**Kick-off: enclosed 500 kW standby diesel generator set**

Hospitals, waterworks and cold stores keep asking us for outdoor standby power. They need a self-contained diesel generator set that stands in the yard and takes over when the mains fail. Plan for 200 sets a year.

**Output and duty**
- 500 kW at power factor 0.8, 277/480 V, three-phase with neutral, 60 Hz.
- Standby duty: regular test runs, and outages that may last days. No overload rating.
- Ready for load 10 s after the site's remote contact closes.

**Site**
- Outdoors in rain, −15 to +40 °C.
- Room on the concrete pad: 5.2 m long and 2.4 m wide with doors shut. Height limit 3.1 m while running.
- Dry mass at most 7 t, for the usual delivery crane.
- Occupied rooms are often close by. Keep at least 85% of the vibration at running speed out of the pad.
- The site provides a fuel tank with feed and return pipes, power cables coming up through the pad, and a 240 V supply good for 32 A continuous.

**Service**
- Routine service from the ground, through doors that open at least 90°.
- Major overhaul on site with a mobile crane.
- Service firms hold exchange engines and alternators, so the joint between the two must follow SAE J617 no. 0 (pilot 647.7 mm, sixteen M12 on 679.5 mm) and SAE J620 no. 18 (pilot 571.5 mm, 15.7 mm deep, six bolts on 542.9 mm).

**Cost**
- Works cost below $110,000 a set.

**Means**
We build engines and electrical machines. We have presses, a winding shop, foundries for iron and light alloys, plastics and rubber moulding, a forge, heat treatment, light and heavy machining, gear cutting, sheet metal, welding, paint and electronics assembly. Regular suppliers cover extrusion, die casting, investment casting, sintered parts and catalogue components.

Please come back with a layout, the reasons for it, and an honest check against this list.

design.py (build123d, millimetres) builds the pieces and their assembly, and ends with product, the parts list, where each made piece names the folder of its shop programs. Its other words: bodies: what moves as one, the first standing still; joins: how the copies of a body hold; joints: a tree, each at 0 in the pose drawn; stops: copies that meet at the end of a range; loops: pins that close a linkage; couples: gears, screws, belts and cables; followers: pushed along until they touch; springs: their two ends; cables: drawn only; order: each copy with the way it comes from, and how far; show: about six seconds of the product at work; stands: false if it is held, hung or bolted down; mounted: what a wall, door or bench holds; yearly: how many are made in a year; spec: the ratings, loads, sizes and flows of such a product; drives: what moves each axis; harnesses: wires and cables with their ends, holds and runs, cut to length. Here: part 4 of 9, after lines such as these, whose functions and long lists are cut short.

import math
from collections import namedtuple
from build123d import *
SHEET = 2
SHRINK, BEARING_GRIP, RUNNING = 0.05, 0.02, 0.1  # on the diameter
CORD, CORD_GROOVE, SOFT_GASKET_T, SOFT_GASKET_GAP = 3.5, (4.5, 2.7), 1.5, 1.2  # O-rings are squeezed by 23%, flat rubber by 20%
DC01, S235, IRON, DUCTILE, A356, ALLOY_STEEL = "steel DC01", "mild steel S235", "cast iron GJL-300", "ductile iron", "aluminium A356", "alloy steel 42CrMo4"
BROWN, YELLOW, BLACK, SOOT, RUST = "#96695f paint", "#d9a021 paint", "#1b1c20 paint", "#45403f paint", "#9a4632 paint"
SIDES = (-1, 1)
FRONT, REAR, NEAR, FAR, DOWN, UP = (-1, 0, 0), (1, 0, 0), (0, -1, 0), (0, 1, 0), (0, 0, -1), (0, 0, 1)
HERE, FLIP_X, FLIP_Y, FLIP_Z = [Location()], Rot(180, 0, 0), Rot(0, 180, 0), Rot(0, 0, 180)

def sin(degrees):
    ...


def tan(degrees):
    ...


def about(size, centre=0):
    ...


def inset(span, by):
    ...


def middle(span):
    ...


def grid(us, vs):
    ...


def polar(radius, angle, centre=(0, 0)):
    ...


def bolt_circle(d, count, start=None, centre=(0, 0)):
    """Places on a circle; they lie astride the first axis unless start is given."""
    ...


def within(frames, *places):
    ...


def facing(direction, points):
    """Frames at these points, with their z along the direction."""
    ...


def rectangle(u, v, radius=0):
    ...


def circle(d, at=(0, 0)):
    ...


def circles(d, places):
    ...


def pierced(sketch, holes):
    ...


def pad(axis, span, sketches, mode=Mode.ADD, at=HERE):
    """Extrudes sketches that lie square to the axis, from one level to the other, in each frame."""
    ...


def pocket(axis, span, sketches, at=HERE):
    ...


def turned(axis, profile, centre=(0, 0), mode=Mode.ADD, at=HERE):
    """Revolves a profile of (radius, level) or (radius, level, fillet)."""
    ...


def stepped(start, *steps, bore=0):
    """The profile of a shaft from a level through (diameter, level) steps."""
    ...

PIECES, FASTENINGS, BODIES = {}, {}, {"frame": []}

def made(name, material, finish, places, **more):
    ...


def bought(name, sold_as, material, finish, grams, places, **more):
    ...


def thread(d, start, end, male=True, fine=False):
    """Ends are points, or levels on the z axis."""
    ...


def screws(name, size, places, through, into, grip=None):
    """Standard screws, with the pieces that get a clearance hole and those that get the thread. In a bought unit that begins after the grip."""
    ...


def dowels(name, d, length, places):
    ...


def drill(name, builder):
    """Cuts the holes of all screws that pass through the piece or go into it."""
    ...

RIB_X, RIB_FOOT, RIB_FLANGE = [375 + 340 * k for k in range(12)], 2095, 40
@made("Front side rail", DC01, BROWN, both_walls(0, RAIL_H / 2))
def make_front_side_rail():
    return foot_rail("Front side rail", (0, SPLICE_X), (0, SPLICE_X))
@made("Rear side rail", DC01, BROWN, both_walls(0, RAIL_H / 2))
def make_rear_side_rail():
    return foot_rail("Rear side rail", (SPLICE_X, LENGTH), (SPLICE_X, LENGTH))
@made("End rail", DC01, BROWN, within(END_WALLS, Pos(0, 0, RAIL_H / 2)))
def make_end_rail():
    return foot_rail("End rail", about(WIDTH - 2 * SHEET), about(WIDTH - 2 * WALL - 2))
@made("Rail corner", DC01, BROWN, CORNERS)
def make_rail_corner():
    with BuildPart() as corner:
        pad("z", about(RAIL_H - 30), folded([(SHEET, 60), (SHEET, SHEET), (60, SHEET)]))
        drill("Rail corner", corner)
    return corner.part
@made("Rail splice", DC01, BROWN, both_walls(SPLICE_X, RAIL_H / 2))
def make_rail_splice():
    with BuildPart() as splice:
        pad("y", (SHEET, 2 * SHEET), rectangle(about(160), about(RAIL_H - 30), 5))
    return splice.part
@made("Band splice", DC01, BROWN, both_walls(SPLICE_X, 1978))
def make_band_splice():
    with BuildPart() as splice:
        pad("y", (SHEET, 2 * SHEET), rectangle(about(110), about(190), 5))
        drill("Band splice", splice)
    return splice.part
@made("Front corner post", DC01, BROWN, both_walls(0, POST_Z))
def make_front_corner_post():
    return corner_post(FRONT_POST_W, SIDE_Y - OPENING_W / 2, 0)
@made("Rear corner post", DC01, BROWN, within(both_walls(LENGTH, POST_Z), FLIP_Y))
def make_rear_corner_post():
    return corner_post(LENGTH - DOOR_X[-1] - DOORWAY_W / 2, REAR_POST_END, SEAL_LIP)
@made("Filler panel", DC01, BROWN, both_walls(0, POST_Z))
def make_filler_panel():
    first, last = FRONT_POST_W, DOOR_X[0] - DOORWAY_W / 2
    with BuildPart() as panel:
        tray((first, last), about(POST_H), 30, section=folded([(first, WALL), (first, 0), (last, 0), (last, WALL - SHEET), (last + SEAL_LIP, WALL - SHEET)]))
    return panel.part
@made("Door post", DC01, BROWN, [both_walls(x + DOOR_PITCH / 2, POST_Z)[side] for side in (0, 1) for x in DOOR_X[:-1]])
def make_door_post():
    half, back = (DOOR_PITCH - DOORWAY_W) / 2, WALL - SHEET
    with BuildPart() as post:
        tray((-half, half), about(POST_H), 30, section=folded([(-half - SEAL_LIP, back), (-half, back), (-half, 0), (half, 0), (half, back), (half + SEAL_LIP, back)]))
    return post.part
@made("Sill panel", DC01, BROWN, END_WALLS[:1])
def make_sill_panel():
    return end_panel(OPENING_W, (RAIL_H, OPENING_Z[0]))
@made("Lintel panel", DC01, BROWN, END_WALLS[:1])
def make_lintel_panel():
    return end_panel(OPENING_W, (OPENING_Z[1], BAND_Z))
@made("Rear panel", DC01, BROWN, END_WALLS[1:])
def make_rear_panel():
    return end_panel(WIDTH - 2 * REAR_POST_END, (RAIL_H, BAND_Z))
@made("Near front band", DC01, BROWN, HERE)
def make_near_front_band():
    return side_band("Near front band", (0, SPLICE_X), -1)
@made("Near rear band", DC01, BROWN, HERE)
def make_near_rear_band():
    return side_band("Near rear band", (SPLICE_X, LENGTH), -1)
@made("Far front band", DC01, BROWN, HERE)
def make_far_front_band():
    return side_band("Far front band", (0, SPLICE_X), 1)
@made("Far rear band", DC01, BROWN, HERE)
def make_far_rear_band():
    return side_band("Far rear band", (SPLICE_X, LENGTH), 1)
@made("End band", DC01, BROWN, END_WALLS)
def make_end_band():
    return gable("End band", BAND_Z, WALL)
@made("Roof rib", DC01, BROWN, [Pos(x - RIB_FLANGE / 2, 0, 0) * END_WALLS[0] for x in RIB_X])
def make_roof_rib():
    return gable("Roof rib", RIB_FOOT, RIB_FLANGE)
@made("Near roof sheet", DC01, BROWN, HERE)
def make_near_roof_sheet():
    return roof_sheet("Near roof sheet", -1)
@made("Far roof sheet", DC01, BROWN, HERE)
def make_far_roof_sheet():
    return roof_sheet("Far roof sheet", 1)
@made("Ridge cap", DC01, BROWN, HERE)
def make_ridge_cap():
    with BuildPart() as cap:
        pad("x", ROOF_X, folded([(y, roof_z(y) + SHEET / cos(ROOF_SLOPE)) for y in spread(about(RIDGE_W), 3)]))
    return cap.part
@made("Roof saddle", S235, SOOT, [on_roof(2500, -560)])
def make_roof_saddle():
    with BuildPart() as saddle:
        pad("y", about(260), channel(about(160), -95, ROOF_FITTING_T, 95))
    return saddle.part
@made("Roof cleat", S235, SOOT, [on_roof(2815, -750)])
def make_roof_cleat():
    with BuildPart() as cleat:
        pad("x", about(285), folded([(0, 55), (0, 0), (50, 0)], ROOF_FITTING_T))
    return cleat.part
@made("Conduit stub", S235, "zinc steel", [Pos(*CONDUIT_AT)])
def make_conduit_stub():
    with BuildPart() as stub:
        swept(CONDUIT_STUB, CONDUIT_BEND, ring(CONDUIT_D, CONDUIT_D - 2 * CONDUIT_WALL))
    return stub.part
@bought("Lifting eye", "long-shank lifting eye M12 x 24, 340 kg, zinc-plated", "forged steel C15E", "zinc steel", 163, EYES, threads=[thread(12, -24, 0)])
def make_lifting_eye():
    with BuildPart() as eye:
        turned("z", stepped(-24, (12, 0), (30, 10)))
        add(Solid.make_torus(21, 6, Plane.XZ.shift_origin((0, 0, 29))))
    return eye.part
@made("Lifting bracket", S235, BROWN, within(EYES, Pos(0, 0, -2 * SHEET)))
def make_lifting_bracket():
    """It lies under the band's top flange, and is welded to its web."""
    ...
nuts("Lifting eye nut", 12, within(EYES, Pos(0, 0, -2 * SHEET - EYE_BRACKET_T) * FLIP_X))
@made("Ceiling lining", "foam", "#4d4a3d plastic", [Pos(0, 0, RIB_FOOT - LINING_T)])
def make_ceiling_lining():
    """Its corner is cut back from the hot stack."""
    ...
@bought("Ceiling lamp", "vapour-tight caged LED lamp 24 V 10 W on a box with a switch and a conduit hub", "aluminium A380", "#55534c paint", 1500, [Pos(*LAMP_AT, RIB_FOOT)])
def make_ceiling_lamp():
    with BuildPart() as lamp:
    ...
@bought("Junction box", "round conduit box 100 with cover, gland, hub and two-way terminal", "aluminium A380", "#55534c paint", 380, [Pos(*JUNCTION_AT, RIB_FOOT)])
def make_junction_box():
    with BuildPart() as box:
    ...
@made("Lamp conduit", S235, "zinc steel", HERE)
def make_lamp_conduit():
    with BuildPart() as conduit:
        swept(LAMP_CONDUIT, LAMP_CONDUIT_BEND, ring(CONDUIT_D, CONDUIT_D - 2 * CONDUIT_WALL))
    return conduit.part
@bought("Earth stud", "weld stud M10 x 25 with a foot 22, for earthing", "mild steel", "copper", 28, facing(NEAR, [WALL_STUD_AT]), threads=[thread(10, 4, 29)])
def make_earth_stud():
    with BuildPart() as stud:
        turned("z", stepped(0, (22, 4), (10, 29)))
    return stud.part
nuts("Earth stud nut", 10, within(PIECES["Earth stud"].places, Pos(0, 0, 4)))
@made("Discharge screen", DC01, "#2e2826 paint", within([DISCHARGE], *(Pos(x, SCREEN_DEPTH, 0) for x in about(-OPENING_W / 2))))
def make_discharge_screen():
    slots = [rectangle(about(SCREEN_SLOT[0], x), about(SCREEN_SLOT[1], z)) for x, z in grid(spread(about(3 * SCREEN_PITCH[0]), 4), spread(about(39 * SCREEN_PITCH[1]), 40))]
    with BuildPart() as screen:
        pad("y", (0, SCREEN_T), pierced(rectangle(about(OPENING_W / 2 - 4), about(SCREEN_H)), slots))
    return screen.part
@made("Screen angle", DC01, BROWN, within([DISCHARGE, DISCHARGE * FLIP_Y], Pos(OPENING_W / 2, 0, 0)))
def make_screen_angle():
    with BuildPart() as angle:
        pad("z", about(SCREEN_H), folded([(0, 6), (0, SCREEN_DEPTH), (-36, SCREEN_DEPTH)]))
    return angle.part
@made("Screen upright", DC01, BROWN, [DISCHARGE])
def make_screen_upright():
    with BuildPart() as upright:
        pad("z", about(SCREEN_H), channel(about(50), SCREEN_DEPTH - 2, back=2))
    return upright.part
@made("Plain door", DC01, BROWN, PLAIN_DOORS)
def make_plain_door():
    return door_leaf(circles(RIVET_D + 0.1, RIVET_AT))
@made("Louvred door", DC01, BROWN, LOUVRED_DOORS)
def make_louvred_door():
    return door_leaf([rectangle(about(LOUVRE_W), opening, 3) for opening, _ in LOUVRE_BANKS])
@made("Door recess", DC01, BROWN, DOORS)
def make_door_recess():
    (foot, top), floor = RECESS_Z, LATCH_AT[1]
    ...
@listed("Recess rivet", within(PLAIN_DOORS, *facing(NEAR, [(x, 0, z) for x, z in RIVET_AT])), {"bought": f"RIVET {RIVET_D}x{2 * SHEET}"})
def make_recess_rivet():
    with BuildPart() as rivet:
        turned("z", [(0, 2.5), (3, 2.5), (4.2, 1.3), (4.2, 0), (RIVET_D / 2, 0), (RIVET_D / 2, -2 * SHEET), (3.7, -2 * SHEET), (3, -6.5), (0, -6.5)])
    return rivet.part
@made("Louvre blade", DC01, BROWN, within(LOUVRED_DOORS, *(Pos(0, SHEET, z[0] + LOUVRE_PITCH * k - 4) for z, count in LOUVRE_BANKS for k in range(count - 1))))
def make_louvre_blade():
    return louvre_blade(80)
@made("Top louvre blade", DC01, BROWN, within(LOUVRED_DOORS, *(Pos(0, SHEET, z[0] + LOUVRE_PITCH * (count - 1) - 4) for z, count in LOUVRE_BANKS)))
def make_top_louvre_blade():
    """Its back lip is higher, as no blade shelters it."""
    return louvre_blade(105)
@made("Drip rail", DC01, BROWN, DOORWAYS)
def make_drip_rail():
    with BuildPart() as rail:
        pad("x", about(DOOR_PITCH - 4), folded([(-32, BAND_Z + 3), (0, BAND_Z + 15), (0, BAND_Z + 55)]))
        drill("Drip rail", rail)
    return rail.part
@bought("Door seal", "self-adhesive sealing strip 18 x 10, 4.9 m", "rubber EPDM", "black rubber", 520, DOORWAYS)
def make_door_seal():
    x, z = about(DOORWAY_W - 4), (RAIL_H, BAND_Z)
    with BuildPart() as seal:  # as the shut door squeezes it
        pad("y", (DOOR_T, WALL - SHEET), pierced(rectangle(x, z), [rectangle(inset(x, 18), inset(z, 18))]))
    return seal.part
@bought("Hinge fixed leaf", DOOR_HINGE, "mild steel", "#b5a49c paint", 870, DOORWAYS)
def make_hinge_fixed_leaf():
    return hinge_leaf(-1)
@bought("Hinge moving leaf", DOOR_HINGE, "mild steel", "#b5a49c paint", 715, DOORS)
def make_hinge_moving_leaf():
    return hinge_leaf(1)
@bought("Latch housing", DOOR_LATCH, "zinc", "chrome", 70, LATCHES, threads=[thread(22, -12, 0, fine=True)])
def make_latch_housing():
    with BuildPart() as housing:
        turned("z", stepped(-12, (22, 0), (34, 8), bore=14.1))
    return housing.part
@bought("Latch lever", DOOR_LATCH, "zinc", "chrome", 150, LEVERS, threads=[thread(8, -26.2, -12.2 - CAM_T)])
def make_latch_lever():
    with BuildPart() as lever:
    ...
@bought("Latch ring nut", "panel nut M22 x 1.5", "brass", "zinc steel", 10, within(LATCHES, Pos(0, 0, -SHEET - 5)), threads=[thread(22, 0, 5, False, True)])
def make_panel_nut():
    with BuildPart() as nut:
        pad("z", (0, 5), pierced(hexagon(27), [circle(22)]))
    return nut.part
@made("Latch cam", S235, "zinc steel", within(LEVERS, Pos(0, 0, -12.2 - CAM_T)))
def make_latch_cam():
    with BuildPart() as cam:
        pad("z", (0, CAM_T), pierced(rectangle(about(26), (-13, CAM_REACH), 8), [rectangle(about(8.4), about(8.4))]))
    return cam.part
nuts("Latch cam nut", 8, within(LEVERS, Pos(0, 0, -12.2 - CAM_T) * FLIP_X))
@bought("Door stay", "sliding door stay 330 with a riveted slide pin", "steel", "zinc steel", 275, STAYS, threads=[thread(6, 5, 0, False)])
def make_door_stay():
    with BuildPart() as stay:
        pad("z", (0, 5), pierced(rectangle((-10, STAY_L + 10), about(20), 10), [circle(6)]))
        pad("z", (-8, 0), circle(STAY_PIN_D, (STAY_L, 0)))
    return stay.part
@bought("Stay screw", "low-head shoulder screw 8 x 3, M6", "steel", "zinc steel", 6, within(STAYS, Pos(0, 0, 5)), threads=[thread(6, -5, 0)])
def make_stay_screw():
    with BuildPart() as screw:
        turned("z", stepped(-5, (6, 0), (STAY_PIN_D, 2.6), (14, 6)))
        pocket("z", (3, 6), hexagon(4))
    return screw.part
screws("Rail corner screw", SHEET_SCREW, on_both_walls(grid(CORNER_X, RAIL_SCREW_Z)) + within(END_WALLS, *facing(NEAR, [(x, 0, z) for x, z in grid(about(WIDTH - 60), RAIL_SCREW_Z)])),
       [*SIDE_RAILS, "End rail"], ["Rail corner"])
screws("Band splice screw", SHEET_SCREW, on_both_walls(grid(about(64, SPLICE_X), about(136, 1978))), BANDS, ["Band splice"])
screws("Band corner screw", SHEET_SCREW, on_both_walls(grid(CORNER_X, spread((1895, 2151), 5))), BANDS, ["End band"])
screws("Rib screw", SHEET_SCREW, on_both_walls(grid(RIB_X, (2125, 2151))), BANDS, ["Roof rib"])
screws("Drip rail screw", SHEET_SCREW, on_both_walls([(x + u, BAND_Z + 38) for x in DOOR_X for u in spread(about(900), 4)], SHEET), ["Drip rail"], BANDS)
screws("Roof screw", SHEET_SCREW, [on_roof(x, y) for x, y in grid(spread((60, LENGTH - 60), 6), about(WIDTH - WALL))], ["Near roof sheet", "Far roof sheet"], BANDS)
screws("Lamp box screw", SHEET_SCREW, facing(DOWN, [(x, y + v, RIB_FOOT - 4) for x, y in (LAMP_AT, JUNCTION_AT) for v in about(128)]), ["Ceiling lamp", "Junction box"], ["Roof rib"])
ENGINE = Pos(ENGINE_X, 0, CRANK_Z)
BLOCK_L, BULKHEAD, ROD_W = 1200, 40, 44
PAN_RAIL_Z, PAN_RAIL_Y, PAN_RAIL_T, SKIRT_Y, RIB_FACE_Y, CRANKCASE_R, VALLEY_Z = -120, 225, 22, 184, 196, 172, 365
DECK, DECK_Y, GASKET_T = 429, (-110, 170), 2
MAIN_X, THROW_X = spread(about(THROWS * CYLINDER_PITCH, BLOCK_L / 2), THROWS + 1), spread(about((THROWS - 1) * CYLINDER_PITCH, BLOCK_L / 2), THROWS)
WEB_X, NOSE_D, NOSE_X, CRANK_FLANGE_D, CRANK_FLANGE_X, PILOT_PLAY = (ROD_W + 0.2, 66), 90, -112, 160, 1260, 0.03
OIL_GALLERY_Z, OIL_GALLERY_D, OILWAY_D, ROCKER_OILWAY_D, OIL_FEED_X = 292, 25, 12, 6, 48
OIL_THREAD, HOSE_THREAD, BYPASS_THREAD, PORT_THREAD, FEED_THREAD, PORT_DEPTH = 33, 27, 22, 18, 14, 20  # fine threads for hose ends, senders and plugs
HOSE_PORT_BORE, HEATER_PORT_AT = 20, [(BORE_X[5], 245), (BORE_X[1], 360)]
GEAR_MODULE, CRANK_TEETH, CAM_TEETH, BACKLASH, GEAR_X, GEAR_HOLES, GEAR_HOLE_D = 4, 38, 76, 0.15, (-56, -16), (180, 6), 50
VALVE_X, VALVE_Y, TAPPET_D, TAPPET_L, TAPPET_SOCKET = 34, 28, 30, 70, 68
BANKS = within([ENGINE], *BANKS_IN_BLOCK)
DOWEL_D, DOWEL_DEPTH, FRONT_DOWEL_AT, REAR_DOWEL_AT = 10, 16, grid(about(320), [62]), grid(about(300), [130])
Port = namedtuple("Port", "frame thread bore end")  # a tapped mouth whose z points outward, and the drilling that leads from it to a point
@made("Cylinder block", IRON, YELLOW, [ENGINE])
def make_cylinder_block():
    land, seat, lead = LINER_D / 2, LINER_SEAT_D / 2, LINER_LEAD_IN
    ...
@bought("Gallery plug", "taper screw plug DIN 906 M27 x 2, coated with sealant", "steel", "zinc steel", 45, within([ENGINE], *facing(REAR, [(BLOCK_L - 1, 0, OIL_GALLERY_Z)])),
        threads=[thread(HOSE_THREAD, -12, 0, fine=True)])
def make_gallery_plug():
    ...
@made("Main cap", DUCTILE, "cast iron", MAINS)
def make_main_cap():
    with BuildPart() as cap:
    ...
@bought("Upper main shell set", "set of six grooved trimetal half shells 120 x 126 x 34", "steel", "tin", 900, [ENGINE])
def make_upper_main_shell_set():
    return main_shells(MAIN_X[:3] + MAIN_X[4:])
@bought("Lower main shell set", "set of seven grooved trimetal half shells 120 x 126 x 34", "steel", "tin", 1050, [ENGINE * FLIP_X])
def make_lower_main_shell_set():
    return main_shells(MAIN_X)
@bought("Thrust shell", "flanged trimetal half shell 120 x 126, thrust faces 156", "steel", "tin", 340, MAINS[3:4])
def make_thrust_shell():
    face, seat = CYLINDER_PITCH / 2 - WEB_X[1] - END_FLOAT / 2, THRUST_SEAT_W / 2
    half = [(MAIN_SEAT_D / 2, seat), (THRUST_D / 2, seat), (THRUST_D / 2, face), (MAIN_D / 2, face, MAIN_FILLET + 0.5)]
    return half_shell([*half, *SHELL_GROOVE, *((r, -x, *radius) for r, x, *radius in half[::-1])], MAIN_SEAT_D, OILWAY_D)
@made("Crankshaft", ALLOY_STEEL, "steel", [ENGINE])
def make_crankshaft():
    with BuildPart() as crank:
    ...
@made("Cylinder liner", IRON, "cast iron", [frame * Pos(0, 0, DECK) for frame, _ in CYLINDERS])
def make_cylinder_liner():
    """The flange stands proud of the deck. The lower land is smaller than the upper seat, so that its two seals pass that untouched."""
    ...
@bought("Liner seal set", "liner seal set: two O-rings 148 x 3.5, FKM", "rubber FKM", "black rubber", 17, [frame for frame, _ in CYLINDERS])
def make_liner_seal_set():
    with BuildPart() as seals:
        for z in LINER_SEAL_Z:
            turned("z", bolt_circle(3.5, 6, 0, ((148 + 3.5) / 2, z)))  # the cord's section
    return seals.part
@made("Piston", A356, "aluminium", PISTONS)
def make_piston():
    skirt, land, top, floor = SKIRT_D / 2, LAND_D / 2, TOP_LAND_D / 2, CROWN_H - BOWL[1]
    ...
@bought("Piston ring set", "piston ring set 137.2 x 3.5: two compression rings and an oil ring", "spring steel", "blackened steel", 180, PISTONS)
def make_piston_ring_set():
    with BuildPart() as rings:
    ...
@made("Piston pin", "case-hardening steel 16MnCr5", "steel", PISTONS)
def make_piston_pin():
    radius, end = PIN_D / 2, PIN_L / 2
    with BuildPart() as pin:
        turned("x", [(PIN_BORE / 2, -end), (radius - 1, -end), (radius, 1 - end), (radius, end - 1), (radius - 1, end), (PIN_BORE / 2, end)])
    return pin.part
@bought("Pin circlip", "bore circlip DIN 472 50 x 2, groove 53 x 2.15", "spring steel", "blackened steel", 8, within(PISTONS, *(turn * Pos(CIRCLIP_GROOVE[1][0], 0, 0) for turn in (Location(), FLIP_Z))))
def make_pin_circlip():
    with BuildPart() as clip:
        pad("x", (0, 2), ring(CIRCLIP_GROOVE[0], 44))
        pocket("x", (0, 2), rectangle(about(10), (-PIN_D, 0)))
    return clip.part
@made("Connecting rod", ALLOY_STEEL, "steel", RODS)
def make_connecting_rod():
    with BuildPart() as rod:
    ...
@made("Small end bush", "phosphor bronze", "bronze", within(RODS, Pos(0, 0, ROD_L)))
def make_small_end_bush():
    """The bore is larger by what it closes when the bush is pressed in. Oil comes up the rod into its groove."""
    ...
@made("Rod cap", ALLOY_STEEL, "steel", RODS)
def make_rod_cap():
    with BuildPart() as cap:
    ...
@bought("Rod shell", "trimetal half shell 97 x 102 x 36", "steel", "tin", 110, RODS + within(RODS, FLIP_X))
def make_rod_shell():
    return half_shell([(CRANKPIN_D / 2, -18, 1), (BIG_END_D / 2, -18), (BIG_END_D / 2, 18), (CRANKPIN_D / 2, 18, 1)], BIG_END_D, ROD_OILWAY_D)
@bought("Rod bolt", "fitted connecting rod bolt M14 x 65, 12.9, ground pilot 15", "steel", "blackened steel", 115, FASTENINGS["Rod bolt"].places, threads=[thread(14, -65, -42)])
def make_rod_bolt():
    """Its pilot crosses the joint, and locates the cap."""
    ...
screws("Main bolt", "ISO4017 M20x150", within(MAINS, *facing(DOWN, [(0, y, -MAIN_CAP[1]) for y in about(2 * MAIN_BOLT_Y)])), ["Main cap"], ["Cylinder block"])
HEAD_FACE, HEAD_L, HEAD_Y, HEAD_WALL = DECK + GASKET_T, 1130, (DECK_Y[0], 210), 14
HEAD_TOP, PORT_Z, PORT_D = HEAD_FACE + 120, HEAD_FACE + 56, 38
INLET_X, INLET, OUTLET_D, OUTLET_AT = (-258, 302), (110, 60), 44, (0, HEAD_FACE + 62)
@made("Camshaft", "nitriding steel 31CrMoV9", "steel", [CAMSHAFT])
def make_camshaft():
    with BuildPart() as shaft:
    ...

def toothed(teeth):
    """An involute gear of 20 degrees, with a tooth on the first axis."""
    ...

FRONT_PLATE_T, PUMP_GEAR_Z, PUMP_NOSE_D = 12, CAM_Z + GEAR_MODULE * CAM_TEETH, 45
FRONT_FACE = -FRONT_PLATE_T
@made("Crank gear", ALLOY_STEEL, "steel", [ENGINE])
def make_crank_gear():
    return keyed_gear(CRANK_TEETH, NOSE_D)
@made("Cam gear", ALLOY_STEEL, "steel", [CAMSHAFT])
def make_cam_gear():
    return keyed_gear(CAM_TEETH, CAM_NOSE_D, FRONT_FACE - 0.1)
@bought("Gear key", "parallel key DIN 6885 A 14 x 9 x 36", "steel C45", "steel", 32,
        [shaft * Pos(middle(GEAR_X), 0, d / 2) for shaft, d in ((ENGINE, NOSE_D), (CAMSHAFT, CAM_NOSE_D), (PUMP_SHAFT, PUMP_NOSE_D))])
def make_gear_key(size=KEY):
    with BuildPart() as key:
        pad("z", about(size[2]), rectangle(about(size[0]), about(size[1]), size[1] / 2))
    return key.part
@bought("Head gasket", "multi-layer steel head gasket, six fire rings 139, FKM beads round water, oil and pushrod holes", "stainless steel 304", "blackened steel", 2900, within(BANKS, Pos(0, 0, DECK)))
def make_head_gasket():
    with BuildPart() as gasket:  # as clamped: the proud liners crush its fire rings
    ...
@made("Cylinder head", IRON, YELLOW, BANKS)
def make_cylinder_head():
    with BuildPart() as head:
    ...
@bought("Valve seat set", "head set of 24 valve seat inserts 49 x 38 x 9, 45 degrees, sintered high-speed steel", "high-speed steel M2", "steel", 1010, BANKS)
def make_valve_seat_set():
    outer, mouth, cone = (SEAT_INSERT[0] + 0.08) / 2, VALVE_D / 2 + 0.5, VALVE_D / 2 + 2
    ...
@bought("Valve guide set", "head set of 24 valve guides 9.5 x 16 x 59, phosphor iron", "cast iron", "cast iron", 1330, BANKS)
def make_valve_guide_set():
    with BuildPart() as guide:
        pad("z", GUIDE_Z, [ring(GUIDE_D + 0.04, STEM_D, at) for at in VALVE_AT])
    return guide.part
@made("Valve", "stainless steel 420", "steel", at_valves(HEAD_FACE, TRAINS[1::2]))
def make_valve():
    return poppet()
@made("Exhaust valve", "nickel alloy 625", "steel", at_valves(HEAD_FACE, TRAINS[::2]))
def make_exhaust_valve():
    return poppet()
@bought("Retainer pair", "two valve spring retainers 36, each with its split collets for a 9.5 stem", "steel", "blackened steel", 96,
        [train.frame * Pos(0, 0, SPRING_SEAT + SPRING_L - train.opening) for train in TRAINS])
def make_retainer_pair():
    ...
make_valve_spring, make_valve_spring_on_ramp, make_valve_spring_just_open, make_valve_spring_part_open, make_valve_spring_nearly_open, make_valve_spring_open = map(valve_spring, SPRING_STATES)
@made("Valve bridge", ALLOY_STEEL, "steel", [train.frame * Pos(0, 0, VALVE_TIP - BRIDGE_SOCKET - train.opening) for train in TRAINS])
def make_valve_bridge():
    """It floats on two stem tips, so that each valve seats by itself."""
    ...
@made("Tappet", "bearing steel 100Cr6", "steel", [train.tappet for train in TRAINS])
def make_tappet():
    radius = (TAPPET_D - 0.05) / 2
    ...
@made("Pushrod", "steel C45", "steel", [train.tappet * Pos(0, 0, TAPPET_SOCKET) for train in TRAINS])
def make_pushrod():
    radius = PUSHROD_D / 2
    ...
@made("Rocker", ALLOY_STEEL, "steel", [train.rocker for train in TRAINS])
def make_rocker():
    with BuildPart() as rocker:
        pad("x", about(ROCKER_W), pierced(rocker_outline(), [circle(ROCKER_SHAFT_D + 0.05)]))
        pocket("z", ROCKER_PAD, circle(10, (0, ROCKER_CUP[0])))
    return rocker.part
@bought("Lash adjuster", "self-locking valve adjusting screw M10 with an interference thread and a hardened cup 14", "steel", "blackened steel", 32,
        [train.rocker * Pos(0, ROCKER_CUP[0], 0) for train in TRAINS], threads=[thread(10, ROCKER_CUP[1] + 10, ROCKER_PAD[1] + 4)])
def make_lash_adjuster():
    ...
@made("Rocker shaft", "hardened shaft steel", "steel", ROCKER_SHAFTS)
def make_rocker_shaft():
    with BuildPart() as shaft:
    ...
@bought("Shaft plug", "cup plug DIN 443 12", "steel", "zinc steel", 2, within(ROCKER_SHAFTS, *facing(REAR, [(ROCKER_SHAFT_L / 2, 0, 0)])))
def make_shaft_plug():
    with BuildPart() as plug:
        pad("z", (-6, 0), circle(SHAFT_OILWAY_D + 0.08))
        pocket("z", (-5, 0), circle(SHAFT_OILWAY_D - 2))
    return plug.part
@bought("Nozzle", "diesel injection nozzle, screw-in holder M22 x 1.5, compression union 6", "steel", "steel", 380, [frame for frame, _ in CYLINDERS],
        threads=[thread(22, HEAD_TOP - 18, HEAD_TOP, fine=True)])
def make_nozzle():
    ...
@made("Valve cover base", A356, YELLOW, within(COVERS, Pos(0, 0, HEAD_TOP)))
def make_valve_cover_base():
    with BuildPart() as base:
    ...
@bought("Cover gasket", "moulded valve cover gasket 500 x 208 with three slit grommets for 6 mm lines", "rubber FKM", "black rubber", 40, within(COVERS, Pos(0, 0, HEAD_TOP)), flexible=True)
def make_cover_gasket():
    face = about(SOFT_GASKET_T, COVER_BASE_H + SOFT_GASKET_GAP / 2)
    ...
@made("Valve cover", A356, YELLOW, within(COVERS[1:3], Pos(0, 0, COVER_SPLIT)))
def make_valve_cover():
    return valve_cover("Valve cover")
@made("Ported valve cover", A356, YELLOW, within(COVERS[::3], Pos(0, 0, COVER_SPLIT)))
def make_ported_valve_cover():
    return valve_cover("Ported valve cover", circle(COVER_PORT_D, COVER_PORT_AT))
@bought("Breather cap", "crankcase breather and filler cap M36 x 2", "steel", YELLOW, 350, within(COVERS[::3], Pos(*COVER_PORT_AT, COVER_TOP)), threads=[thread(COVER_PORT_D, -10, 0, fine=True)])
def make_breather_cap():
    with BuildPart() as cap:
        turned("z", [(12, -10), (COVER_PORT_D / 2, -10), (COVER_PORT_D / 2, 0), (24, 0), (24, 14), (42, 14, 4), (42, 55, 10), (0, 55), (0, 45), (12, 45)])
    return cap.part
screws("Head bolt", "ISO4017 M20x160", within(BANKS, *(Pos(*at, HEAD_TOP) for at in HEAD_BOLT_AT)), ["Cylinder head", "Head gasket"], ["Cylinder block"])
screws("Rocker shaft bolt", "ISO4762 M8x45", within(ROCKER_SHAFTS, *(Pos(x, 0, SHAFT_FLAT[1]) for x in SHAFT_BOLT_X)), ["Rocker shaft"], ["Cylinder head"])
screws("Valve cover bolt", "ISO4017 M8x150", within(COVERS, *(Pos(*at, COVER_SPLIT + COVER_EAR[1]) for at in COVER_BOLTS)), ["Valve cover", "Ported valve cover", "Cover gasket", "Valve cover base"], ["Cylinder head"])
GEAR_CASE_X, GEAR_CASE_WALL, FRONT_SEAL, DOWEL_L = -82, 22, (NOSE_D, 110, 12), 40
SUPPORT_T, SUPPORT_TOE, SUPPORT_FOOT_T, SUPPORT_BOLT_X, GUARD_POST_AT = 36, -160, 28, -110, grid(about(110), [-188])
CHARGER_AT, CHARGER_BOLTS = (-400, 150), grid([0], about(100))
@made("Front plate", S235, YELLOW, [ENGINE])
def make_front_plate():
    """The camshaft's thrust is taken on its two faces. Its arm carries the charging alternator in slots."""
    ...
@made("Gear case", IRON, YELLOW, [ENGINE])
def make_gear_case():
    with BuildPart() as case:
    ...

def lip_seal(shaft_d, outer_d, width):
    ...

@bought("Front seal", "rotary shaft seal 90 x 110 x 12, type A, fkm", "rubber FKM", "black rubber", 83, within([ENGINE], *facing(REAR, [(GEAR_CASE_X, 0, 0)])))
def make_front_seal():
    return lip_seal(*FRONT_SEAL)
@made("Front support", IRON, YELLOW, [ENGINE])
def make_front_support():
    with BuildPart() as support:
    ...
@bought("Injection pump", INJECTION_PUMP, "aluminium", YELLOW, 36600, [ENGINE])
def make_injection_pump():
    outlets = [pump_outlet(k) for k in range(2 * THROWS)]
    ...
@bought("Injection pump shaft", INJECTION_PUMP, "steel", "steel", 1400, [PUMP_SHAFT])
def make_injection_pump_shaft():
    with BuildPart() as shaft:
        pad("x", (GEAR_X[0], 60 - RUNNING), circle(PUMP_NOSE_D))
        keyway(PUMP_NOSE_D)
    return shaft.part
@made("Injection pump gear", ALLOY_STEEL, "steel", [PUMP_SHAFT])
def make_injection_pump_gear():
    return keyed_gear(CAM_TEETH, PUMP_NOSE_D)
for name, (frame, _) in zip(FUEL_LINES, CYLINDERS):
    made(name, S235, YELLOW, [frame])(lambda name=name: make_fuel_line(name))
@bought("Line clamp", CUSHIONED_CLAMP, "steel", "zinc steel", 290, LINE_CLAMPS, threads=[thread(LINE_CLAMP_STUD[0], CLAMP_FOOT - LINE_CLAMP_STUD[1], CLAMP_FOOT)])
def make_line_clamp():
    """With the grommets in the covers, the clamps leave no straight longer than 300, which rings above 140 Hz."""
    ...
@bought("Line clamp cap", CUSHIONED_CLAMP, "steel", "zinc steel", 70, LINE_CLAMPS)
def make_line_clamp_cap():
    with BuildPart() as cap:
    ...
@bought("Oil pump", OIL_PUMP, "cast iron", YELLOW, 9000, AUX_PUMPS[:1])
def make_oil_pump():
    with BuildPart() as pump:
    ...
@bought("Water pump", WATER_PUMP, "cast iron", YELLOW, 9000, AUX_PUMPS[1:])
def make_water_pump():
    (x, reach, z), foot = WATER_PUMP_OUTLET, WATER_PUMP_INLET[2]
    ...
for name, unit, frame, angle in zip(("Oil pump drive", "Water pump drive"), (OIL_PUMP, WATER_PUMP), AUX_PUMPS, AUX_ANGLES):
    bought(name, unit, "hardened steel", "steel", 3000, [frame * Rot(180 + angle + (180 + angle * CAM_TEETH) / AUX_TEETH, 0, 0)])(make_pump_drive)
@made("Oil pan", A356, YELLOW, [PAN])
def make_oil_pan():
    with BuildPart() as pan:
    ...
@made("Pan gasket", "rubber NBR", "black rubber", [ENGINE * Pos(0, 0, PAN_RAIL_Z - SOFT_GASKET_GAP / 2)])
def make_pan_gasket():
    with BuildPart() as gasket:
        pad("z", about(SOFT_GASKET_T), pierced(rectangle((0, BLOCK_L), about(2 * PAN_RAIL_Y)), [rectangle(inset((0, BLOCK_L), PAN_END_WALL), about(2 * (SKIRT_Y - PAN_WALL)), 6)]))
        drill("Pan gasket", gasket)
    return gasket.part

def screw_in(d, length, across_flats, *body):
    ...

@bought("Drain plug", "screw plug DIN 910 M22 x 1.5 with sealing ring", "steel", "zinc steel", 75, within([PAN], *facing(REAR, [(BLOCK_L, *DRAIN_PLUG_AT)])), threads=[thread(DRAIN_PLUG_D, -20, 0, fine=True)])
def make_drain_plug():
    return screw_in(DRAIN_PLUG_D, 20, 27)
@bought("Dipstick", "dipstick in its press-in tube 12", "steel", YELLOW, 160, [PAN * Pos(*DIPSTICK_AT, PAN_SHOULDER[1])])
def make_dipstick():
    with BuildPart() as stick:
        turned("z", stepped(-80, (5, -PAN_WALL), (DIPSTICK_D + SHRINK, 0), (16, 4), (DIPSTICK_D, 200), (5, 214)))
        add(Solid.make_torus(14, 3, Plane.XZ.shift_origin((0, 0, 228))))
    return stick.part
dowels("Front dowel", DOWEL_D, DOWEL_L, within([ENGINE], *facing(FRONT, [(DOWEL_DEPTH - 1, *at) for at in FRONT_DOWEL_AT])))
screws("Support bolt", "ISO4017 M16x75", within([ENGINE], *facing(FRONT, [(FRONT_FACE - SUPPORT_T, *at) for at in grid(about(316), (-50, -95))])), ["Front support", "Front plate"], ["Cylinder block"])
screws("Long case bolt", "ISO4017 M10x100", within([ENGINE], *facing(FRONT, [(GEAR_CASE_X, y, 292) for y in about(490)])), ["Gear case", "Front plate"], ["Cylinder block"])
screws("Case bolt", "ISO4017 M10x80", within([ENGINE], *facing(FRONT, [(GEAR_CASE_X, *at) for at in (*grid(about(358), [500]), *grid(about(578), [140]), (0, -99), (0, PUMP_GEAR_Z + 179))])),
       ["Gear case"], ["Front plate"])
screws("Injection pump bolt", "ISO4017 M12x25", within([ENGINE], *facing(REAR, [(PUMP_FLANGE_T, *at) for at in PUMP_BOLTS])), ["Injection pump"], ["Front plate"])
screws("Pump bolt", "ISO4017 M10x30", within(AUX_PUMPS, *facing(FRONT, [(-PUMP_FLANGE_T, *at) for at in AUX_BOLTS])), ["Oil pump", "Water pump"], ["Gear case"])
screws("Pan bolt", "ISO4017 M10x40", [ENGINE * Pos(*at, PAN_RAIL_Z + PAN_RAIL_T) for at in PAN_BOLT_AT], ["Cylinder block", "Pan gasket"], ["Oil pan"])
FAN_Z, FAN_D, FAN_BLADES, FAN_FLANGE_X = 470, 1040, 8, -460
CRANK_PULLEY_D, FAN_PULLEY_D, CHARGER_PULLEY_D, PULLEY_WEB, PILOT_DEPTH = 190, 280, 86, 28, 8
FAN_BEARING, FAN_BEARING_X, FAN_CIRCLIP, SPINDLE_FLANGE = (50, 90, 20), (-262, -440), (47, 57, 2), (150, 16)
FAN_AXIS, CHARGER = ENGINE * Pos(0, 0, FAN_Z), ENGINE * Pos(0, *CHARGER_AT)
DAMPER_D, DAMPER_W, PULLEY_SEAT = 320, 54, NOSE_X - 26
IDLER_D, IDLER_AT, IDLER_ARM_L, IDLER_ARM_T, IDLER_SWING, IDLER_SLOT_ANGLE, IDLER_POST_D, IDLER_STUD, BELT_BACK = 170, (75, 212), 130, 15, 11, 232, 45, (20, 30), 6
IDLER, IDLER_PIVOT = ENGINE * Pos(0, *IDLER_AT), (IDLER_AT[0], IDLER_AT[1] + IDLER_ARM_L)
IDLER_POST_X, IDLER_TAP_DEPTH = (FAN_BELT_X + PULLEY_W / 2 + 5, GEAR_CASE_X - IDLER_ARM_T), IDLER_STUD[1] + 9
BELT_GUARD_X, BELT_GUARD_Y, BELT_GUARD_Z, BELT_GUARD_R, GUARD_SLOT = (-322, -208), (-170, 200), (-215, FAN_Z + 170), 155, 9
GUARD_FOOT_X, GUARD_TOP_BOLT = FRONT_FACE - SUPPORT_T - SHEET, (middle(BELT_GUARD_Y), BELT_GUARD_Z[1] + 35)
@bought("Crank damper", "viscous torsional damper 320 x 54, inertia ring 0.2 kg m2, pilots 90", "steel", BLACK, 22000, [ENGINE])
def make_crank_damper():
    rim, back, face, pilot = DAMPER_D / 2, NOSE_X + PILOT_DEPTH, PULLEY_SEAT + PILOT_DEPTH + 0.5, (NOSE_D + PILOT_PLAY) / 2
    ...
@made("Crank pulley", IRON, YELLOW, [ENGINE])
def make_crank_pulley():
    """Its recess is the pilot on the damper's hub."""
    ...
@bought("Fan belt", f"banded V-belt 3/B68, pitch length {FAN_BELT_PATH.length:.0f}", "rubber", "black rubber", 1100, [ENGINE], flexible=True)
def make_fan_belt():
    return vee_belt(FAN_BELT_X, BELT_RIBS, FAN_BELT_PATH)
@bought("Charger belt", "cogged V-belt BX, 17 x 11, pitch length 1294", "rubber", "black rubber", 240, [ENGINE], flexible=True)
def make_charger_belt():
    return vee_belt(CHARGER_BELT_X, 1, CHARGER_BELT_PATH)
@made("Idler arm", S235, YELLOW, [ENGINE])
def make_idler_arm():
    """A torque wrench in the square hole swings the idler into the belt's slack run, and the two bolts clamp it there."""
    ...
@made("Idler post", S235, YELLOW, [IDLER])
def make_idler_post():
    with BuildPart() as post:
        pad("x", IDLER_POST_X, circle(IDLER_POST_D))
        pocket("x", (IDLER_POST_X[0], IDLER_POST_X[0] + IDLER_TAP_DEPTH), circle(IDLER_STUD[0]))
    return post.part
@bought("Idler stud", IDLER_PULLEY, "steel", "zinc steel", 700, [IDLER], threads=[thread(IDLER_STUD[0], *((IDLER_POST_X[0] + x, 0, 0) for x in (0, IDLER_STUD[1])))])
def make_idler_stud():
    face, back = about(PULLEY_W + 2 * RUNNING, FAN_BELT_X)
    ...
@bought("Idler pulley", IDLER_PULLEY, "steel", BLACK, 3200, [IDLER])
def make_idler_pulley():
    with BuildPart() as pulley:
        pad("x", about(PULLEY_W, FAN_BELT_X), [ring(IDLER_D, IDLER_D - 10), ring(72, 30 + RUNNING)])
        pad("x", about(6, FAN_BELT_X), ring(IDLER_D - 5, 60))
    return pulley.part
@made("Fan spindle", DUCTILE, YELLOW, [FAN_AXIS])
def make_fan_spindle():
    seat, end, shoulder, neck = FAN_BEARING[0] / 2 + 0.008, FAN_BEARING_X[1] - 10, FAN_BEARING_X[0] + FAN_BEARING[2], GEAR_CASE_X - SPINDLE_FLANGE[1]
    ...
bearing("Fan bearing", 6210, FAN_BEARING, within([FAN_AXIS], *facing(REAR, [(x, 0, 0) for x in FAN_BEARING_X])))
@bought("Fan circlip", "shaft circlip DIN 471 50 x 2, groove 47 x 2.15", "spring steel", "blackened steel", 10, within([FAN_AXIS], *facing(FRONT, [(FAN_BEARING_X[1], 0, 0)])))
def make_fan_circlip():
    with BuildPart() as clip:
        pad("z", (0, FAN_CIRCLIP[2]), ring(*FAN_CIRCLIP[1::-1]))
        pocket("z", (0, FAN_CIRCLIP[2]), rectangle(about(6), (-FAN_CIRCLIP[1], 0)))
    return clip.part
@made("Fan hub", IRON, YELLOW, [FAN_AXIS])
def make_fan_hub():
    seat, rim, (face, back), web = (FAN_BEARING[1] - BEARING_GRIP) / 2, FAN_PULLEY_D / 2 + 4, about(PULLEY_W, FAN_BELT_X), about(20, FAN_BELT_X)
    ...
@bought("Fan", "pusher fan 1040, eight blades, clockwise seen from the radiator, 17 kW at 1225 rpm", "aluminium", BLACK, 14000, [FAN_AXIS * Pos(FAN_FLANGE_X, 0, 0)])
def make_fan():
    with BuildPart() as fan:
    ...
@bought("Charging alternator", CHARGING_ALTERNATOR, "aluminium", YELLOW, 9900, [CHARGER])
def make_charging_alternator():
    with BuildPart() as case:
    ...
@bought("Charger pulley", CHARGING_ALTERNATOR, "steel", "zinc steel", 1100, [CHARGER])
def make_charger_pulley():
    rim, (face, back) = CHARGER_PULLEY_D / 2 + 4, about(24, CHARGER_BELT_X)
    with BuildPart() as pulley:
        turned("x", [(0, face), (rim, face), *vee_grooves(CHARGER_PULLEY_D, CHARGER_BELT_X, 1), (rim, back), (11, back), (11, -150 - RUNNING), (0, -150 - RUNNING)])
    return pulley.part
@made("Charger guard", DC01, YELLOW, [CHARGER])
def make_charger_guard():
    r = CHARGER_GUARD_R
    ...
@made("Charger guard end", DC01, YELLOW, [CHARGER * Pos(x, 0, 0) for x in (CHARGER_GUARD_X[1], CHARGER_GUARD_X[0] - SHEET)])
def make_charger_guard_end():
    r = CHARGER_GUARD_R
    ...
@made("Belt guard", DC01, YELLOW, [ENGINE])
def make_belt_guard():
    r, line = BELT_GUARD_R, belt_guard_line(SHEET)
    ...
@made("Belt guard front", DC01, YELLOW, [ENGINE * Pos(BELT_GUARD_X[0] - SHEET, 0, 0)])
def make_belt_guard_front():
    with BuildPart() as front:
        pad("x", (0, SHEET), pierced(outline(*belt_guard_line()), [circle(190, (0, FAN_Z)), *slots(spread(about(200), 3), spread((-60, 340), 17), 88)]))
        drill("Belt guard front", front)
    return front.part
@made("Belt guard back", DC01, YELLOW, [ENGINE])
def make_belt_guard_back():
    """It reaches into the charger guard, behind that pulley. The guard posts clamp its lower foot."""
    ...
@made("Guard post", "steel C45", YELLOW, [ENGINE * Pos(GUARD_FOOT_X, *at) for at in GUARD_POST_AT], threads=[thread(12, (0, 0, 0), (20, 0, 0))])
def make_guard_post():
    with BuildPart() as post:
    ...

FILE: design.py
PIECES["Front support"].entry["threads"] = [thread(12, (FRONT_FACE - SUPPORT_T, *at), (FRONT_FACE, *at), False) for at in GUARD_POST_AT]
screws("Pulley bolt", "ISO4762 M16x70", within([ENGINE], *facing(FRONT, [(PULLEY_SEAT + PILOT_DEPTH - PULLEY_WEB, *at) for at in bolt_circle(56, 4)])), ["Crank pulley", "Crank damper"], ["Crankshaft"])
# The idler's and the spindle's bolts reach the oil space, and go in with thread sealant
screws("Idler bolt", "ISO4017 M16x35", within([ENGINE], *facing(FRONT, [(IDLER_POST_X[1], *at) for at in (IDLER_PIVOT, polar(IDLER_ARM_L, IDLER_SLOT_ANGLE, IDLER_PIVOT))])), [], ["Gear case"])
screws("Spindle bolt", "ISO4017 M12x35", within([FAN_AXIS], *facing(FRONT, [(GEAR_CASE_X - SPINDLE_FLANGE[1], *at) for at in bolt_circle(120, 3, 90)])), ["Fan spindle"], ["Gear case"])
screws("Guard back bolt", "ISO4017 M8x12", within([ENGINE], *facing(FRONT, [(GEAR_CASE_X - SHEET, *GUARD_TOP_BOLT)])), ["Belt guard back"], ["Gear case"])
screws("Fan bolt", "ISO4017 M12x25", within([FAN_AXIS], *facing(FRONT, [(FAN_FLANGE_X - 8, *at) for at in bolt_circle(150, 4)])), ["Fan"], ["Fan hub"])
screws("Charger bolt", "ISO4017 M12x35", within([CHARGER], *facing(REAR, [(SHEET, *at) for at in CHARGER_BOLTS])), ["Charger guard end"], ["Charging alternator"], SHEET + FRONT_PLATE_T)
screws("Belt guard bolt", "ISO4017 M10x20", within([ENGINE], *facing(FRONT, [(BELT_GUARD_X[0] - SHEET, *at) for at in GUARD_POST_AT])), ["Belt guard front"], ["Guard post"])

# ============================== Engine: flywheel and starter ==============================
SAE_BORE, SAE_CIRCLE, SAE_FLANGE_D, SAE_PILOT_L = 647.7, 679.5, 712, 12  # SAE J617 housing 0
SAE_DISC_D, SAE_DISC_CIRCLE, SAE_FLOOR = 571.5, 542.9, 15.7  # SAE J620 flywheel 18
HOUSING_X, HOUSING_WALL, HOUSING_D, HOUSING_BORE, REAR_SEAL = 1370, 20, 676, 640, (CRANK_FLANGE_D, 190, 15)
HOUSING_PAD_X, HOUSING_PAD_Y, HOUSING_PAD_Z = (BLOCK_L, 1350), 425, (-170, 160)
FLYWHEEL_D, FLYWHEEL_FACE, FLYWHEEL_WEB, FLYWHEEL_BORE = 600, CRANK_FLANGE_X - PILOT_DEPTH, 36, 60
RING_TEETH, RING_BORE, RING_GRIP, RING_X, RING_CIRCLE = 151, 520, 2 * SHRINK, (FLYWHEEL_FACE, FLYWHEEL_FACE + 25), 556
PINION_TEETH, PINION_THROW, STARTER_ANGLE, STARTER_PILOT_D, STARTER_L, SOLENOID_AT = 17, 28, 193, 92, 350, (0, 98)
STARTER_AT = polar(GEAR_MODULE * (RING_TEETH + PINION_TEETH) / 2 + 0.4, STARTER_ANGLE)
STARTER, PICKUP_D, PICKUP_GAP = ENGINE * Pos(BLOCK_L, *STARTER_AT), 16, 0.8


def housing_casting():
    with BuildPart() as housing:
        pad("x", HOUSING_PAD_X, rectangle(about(2 * HOUSING_PAD_Y), HOUSING_PAD_Z))
        pocket("x", (BLOCK_L + HOUSING_WALL, HOUSING_X), rectangle(about(2 * HOUSING_PAD_Y - 44), inset(HOUSING_PAD_Z, 16), 12))
        pad("x", (BLOCK_L, RING_X[1] + 24), circle(176, STARTER_AT))
        turned("x", stepped(BLOCK_L, (HOUSING_D, HOUSING_X - 32), (SAE_FLANGE_D, HOUSING_X)))
        pocket("x", (BLOCK_L + HOUSING_WALL, HOUSING_X), circle(HOUSING_BORE))
        pocket("x", (BLOCK_L, HOUSING_X), circle(REAR_SEAL[1] - 10))
    return housing.part


@made("Flywheel housing", IRON, YELLOW, [ENGINE])
def make_flywheel_housing():
    with BuildPart() as housing:
        add(housing_casting())
        pocket("x", (HOUSING_X - SAE_PILOT_L, HOUSING_X), circle(SAE_BORE))
        pocket("x", (BLOCK_L, BLOCK_L + HOUSING_WALL), [circle(REAR_SEAL[1]), *circles(DOWEL_D, REAR_DOWEL_AT)])
        pocket("x", (BLOCK_L, RING_X[1] + 8), circle(STARTER_PILOT_D, STARTER_AT))
        pocket("z", (HOUSING_BORE / 2 - 2, HOUSING_D / 2), circle(PICKUP_D, (middle(RING_X), 0)))
        drill("Flywheel housing", housing)
    return housing.part


@bought("Rear seal", "rotary shaft seal 160 x 190 x 15, type A, fkm", "rubber FKM", "black rubber", 260, within([ENGINE], *facing(FRONT, [(BLOCK_L + HOUSING_WALL, 0, 0)])))
def make_rear_seal():
    return lip_seal(*REAR_SEAL)


@made("Flywheel", IRON, "cast iron", [ENGINE])
def make_flywheel():
    """Its front recess is the pilot on the crank's flange."""
    bore, pilot, rim, web, floor = FLYWHEEL_BORE / 2, (CRANK_FLANGE_D + PILOT_PLAY) / 2, FLYWHEEL_D / 2, FLYWHEEL_FACE + FLYWHEEL_WEB, HOUSING_X - SAE_FLOOR
    with BuildPart() as flywheel:
        turned("x", [(bore, CRANK_FLANGE_X), (pilot, CRANK_FLANGE_X), (pilot, FLYWHEEL_FACE), (RING_BORE / 2 - 1, FLYWHEEL_FACE), (RING_BORE / 2, FLYWHEEL_FACE + 1), (RING_BORE / 2, RING_X[1]),
                     (rim, RING_X[1]), (rim, floor + 10), (SAE_DISC_D / 2, floor + 10), (SAE_DISC_D / 2, floor), (rim - 55, floor), (rim - 65, web, 10), (bore, web)])
        drill("Flywheel", flywheel)
    return flywheel.part


@made("Ring gear", "steel C45", "steel", [ENGINE])
def make_ring_gear():
    with BuildPart() as gear:  # a light shrink centres it, and four screws take the starter's torque
        pad("x", RING_X, pierced(toothed(RING_TEETH), [circle(RING_BORE - RING_GRIP)]))
        drill("Ring gear", gear)
    return gear.part


STARTER_MOTOR = "pre-engaged starter motor 24 V 9 kW with solenoid actuator and pinion m4 z17"


@bought("Starter", STARTER_MOTOR, "steel", YELLOW, 26000, [STARTER])
def make_starter():
    with BuildPart() as starter:
        turned("x", stepped(-STARTER_L, (122, 30 - STARTER_L), (130, -110), (100, -14), (176, 0), (STARTER_PILOT_D - RUNNING, 18)))
        turned("x", stepped(-290, (60, -270), (72, -140), (56, -95)), SOLENOID_AT)
        pad("x", (-125, -95), rectangle(about(44), (0, SOLENOID_AT[1])))
        turned("x", stepped(-20 - PINION_THROW, (36, -10), (25 + RUNNING, 18)), mode=Mode.SUBTRACT)
        pad("x", (-312, -290), circle(12, SOLENOID_AT))
        pad("x", (-STARTER_L - 22, -STARTER_L), circle(12))
        drill("Starter", starter)
    return starter.part


@bought("Starter pinion", STARTER_MOTOR, "hardened steel", "steel", 1000, [STARTER * Rot(180 + STARTER_ANGLE + (180 + STARTER_ANGLE * RING_TEETH) / PINION_TEETH, 0, 0)])
def make_starter_pinion():
    span = [x - BLOCK_L - PINION_THROW for x in RING_X]
    with BuildPart() as pinion:
        pad("x", span, toothed(PINION_TEETH))
        turned("x", stepped(-20, (35, -10), (25, span[0])))
    return pinion.part


MAGNETIC_SWITCH, SWITCH_FOOT_T, SWITCH_TOP = ENGINE * facing(NEAR, [(MAIN_X[4], -RIB_FACE_Y, 40)])[0], 3, 64


@bought("Magnetic switch", "starter magnetic switch 24 V, contacts 100 A, coil 1 A with suppression diode", "steel", "zinc steel", 420, [MAGNETIC_SWITCH])
def make_magnetic_switch():
    with BuildPart() as switch:
        pad("z", (0, SWITCH_FOOT_T), rectangle(about(34), about(100), 10))
        turned("z", stepped(SWITCH_FOOT_T, (50, SWITCH_TOP - 18), (54, SWITCH_TOP)))
        drill("Magnetic switch", switch)
    return switch.part


PICKUP_L = HOUSING_D / 2 - GEAR_MODULE * (RING_TEETH + 2) / 2 - PICKUP_GAP


@bought("Speed pickup", "magnetic pickup M16 x 1.5 with lock nut and leads", "stainless steel 304", "steel", 110, [ENGINE * Pos(middle(RING_X), 0, HOUSING_D / 2)], threads=[thread(PICKUP_D, -PICKUP_L, 0, fine=True)])
def make_speed_pickup():
    return screw_in(PICKUP_D, PICKUP_L, 24, (18, 40))


dowels("Rear dowel", DOWEL_D, 32, within([ENGINE], *facing(REAR, [(BLOCK_L - DOWEL_DEPTH + 1, *at) for at in REAR_DOWEL_AT])))
screws("Housing bolt", "ISO4017 M20x45", within([ENGINE], *facing(REAR, [(BLOCK_L + HOUSING_WALL, side * y, z) for side in SIDES for y, z in ((155, -85), (155, 70), (130, 255))])), ["Flywheel housing"], ["Cylinder block"])
screws("Flywheel bolt", "ISO4017 M20x60", within([ENGINE], *facing(REAR, [(FLYWHEEL_FACE + FLYWHEEL_WEB, *at) for at in bolt_circle(120, 6)])), ["Flywheel"], ["Crankshaft"])
screws("Ring gear screw", "ISO4017 M10x45", within([ENGINE], *facing(FRONT, [(RING_X[0], *at) for at in bolt_circle(RING_CIRCLE, 4)])), ["Ring gear"], ["Flywheel"])
screws("Starter bolt", "ISO4017 M12x35", within([STARTER], *facing(FRONT, [(-14, *at) for at in bolt_circle(146, 3, 30)])), ["Starter"], ["Flywheel housing"])
screws("Magnetic switch bolt", "ISO4017 M8x16", [MAGNETIC_SWITCH * Pos(0, y, SWITCH_FOOT_T) for y in about(80)], ["Magnetic switch"], ["Cylinder block"])

# ============================== Engine: exhaust and air ==============================
MANIFOLD_Y, MANIFOLD_D, PIPE_WALL, MANIFOLD_L, MANIFOLD_FLANGE_T, PIPE_BEND = -185, 80, 7, (-500, 520), 15, 80
MANIFOLD_GASKET_T, SLIP_D, SLIP_X, SLIP_GAP = 1, 76, (166, 196), 4  # at 550 C a joint closes by 2.0, and a section grows 0.8 between its bolts, which have 1.5 of play
MANIFOLD_FACE = DECK_Y[0] - MANIFOLD_Y - MANIFOLD_GASKET_T
MANIFOLDS = [bank * Pos(-VALVE_X, MANIFOLD_Y, PORT_Z) * turn for bank, turn in zip(BANKS, (Location(), FLIP_Y))]
SHIELD_BOSS_X, SHIELD_Y, BAND_LIP = (-470, -340), -62, 8
TURBO_AT, TURBINE_Y, COMPRESSOR_Y, TURBO_OUTLET_Y, TURBO_INLET_Y, TURBINE_OUTLET_D, TURBINE_FOOT = (1290, 830), 170, 300, 105, 400, 110, -130
TURBO = ENGINE * Pos(TURBO_AT[0], 0, TURBO_AT[1])
TURBO_BEARING_R, TURBO_BEARING_Y = 45, 233
TURBO_OIL_IN, TURBO_OIL_OUT = (Port(turn * Pos(0, TURBO_BEARING_Y, TURBO_BEARING_R), *sizes, (0, TURBO_BEARING_Y, 0))
                               for turn, sizes in ((Location(), (FEED_THREAD, ROCKER_OILWAY_D)), (FLIP_Y, (HOSE_THREAD, HOSE_PORT_BORE))))
EXHAUST_D, FLEX_X, FLEX_AT = 160, (500, 1130), (0, 1170)
SILENCER_D, SILENCER_X, SILENCER_Z, STACK_FOOT = 400, (1000, 2340), 1885, 2080
STRAP_W, STRAP_T, STRAP_EAR_Y, STRAP_TOP = 40, 5, 245, RIB_FOOT - SILENCER_Z
COOLER_BOX_X, COOLER_BOX_Y, COOLER_BOX_Z, COOLER_HOOD_Z, COOLER_WALL, COOLER_RIM, INLET_FLANGE = (700, 1060), 130, (620, 700), 850, 8, (22, 12), (200, 94, 14)
CHARGE_X, CHARGE_Z, CHARGE_D, CHARGE_SOCKET_D, CHARGE_SOCKET_X, CHARGE_FLANGE_T = 940, 775, 90, 90, (1090, 1130), 12
CHARGE_SEAL_X, CHARGE_LEAD_IN = middle(CHARGE_SOCKET_X), 2
COOLER_JOINT_Z, NECK_AT, NECK_D, NECK_BOSS_Z, NECK_HOSE_BORE, NECK_END = COOLER_BOX_Z[1] - SOFT_GASKET_GAP, grid(inset(COOLER_BOX_X, 26), [0]), 30, COOLER_BOX_Z[0] - 10, 22, 570
NECK_SEAL_Z = NECK_BOSS_Z + 9
INLETS, SPARE_INLETS = ([bank * Pos(x, HEAD_Y[1], OUTLET_AT[1]) for bank, x in zip(BANKS, places)] for places in (INLET_X[::-1], INLET_X))
DUCT_D, DUCT_WALL, DUCT_Y, DUCT_END, CLEANER_X, CLEANER_D, CLEANER_Y = 140, 5, 560, 1530, 1780, 380, (330, 720)
BRACKET_T, BRACKET_X, BRACKET_Z, STRUT_D, STRUT_WALL, STRUT_Y, SHELF_TOP = 6, 1290, (-150, 200), 114.3, 4, 475, 620
STRUT_L = (SHELF_TOP - BRACKET_Z[1] - 2 * BRACKET_T) / sin(45)


def band_lips(d, frames, wall=PIPE_WALL):
    """The lips of V-band joints, whose faces look along the frames' z."""
    turned("z", [(d / 2 - wall + 1, 0), (d / 2 + BAND_LIP, 0), (d / 2 + BAND_LIP, -5), (d / 2 - wall + 1, -5 - (BAND_LIP + wall - 1) * tan(20))], at=frames)
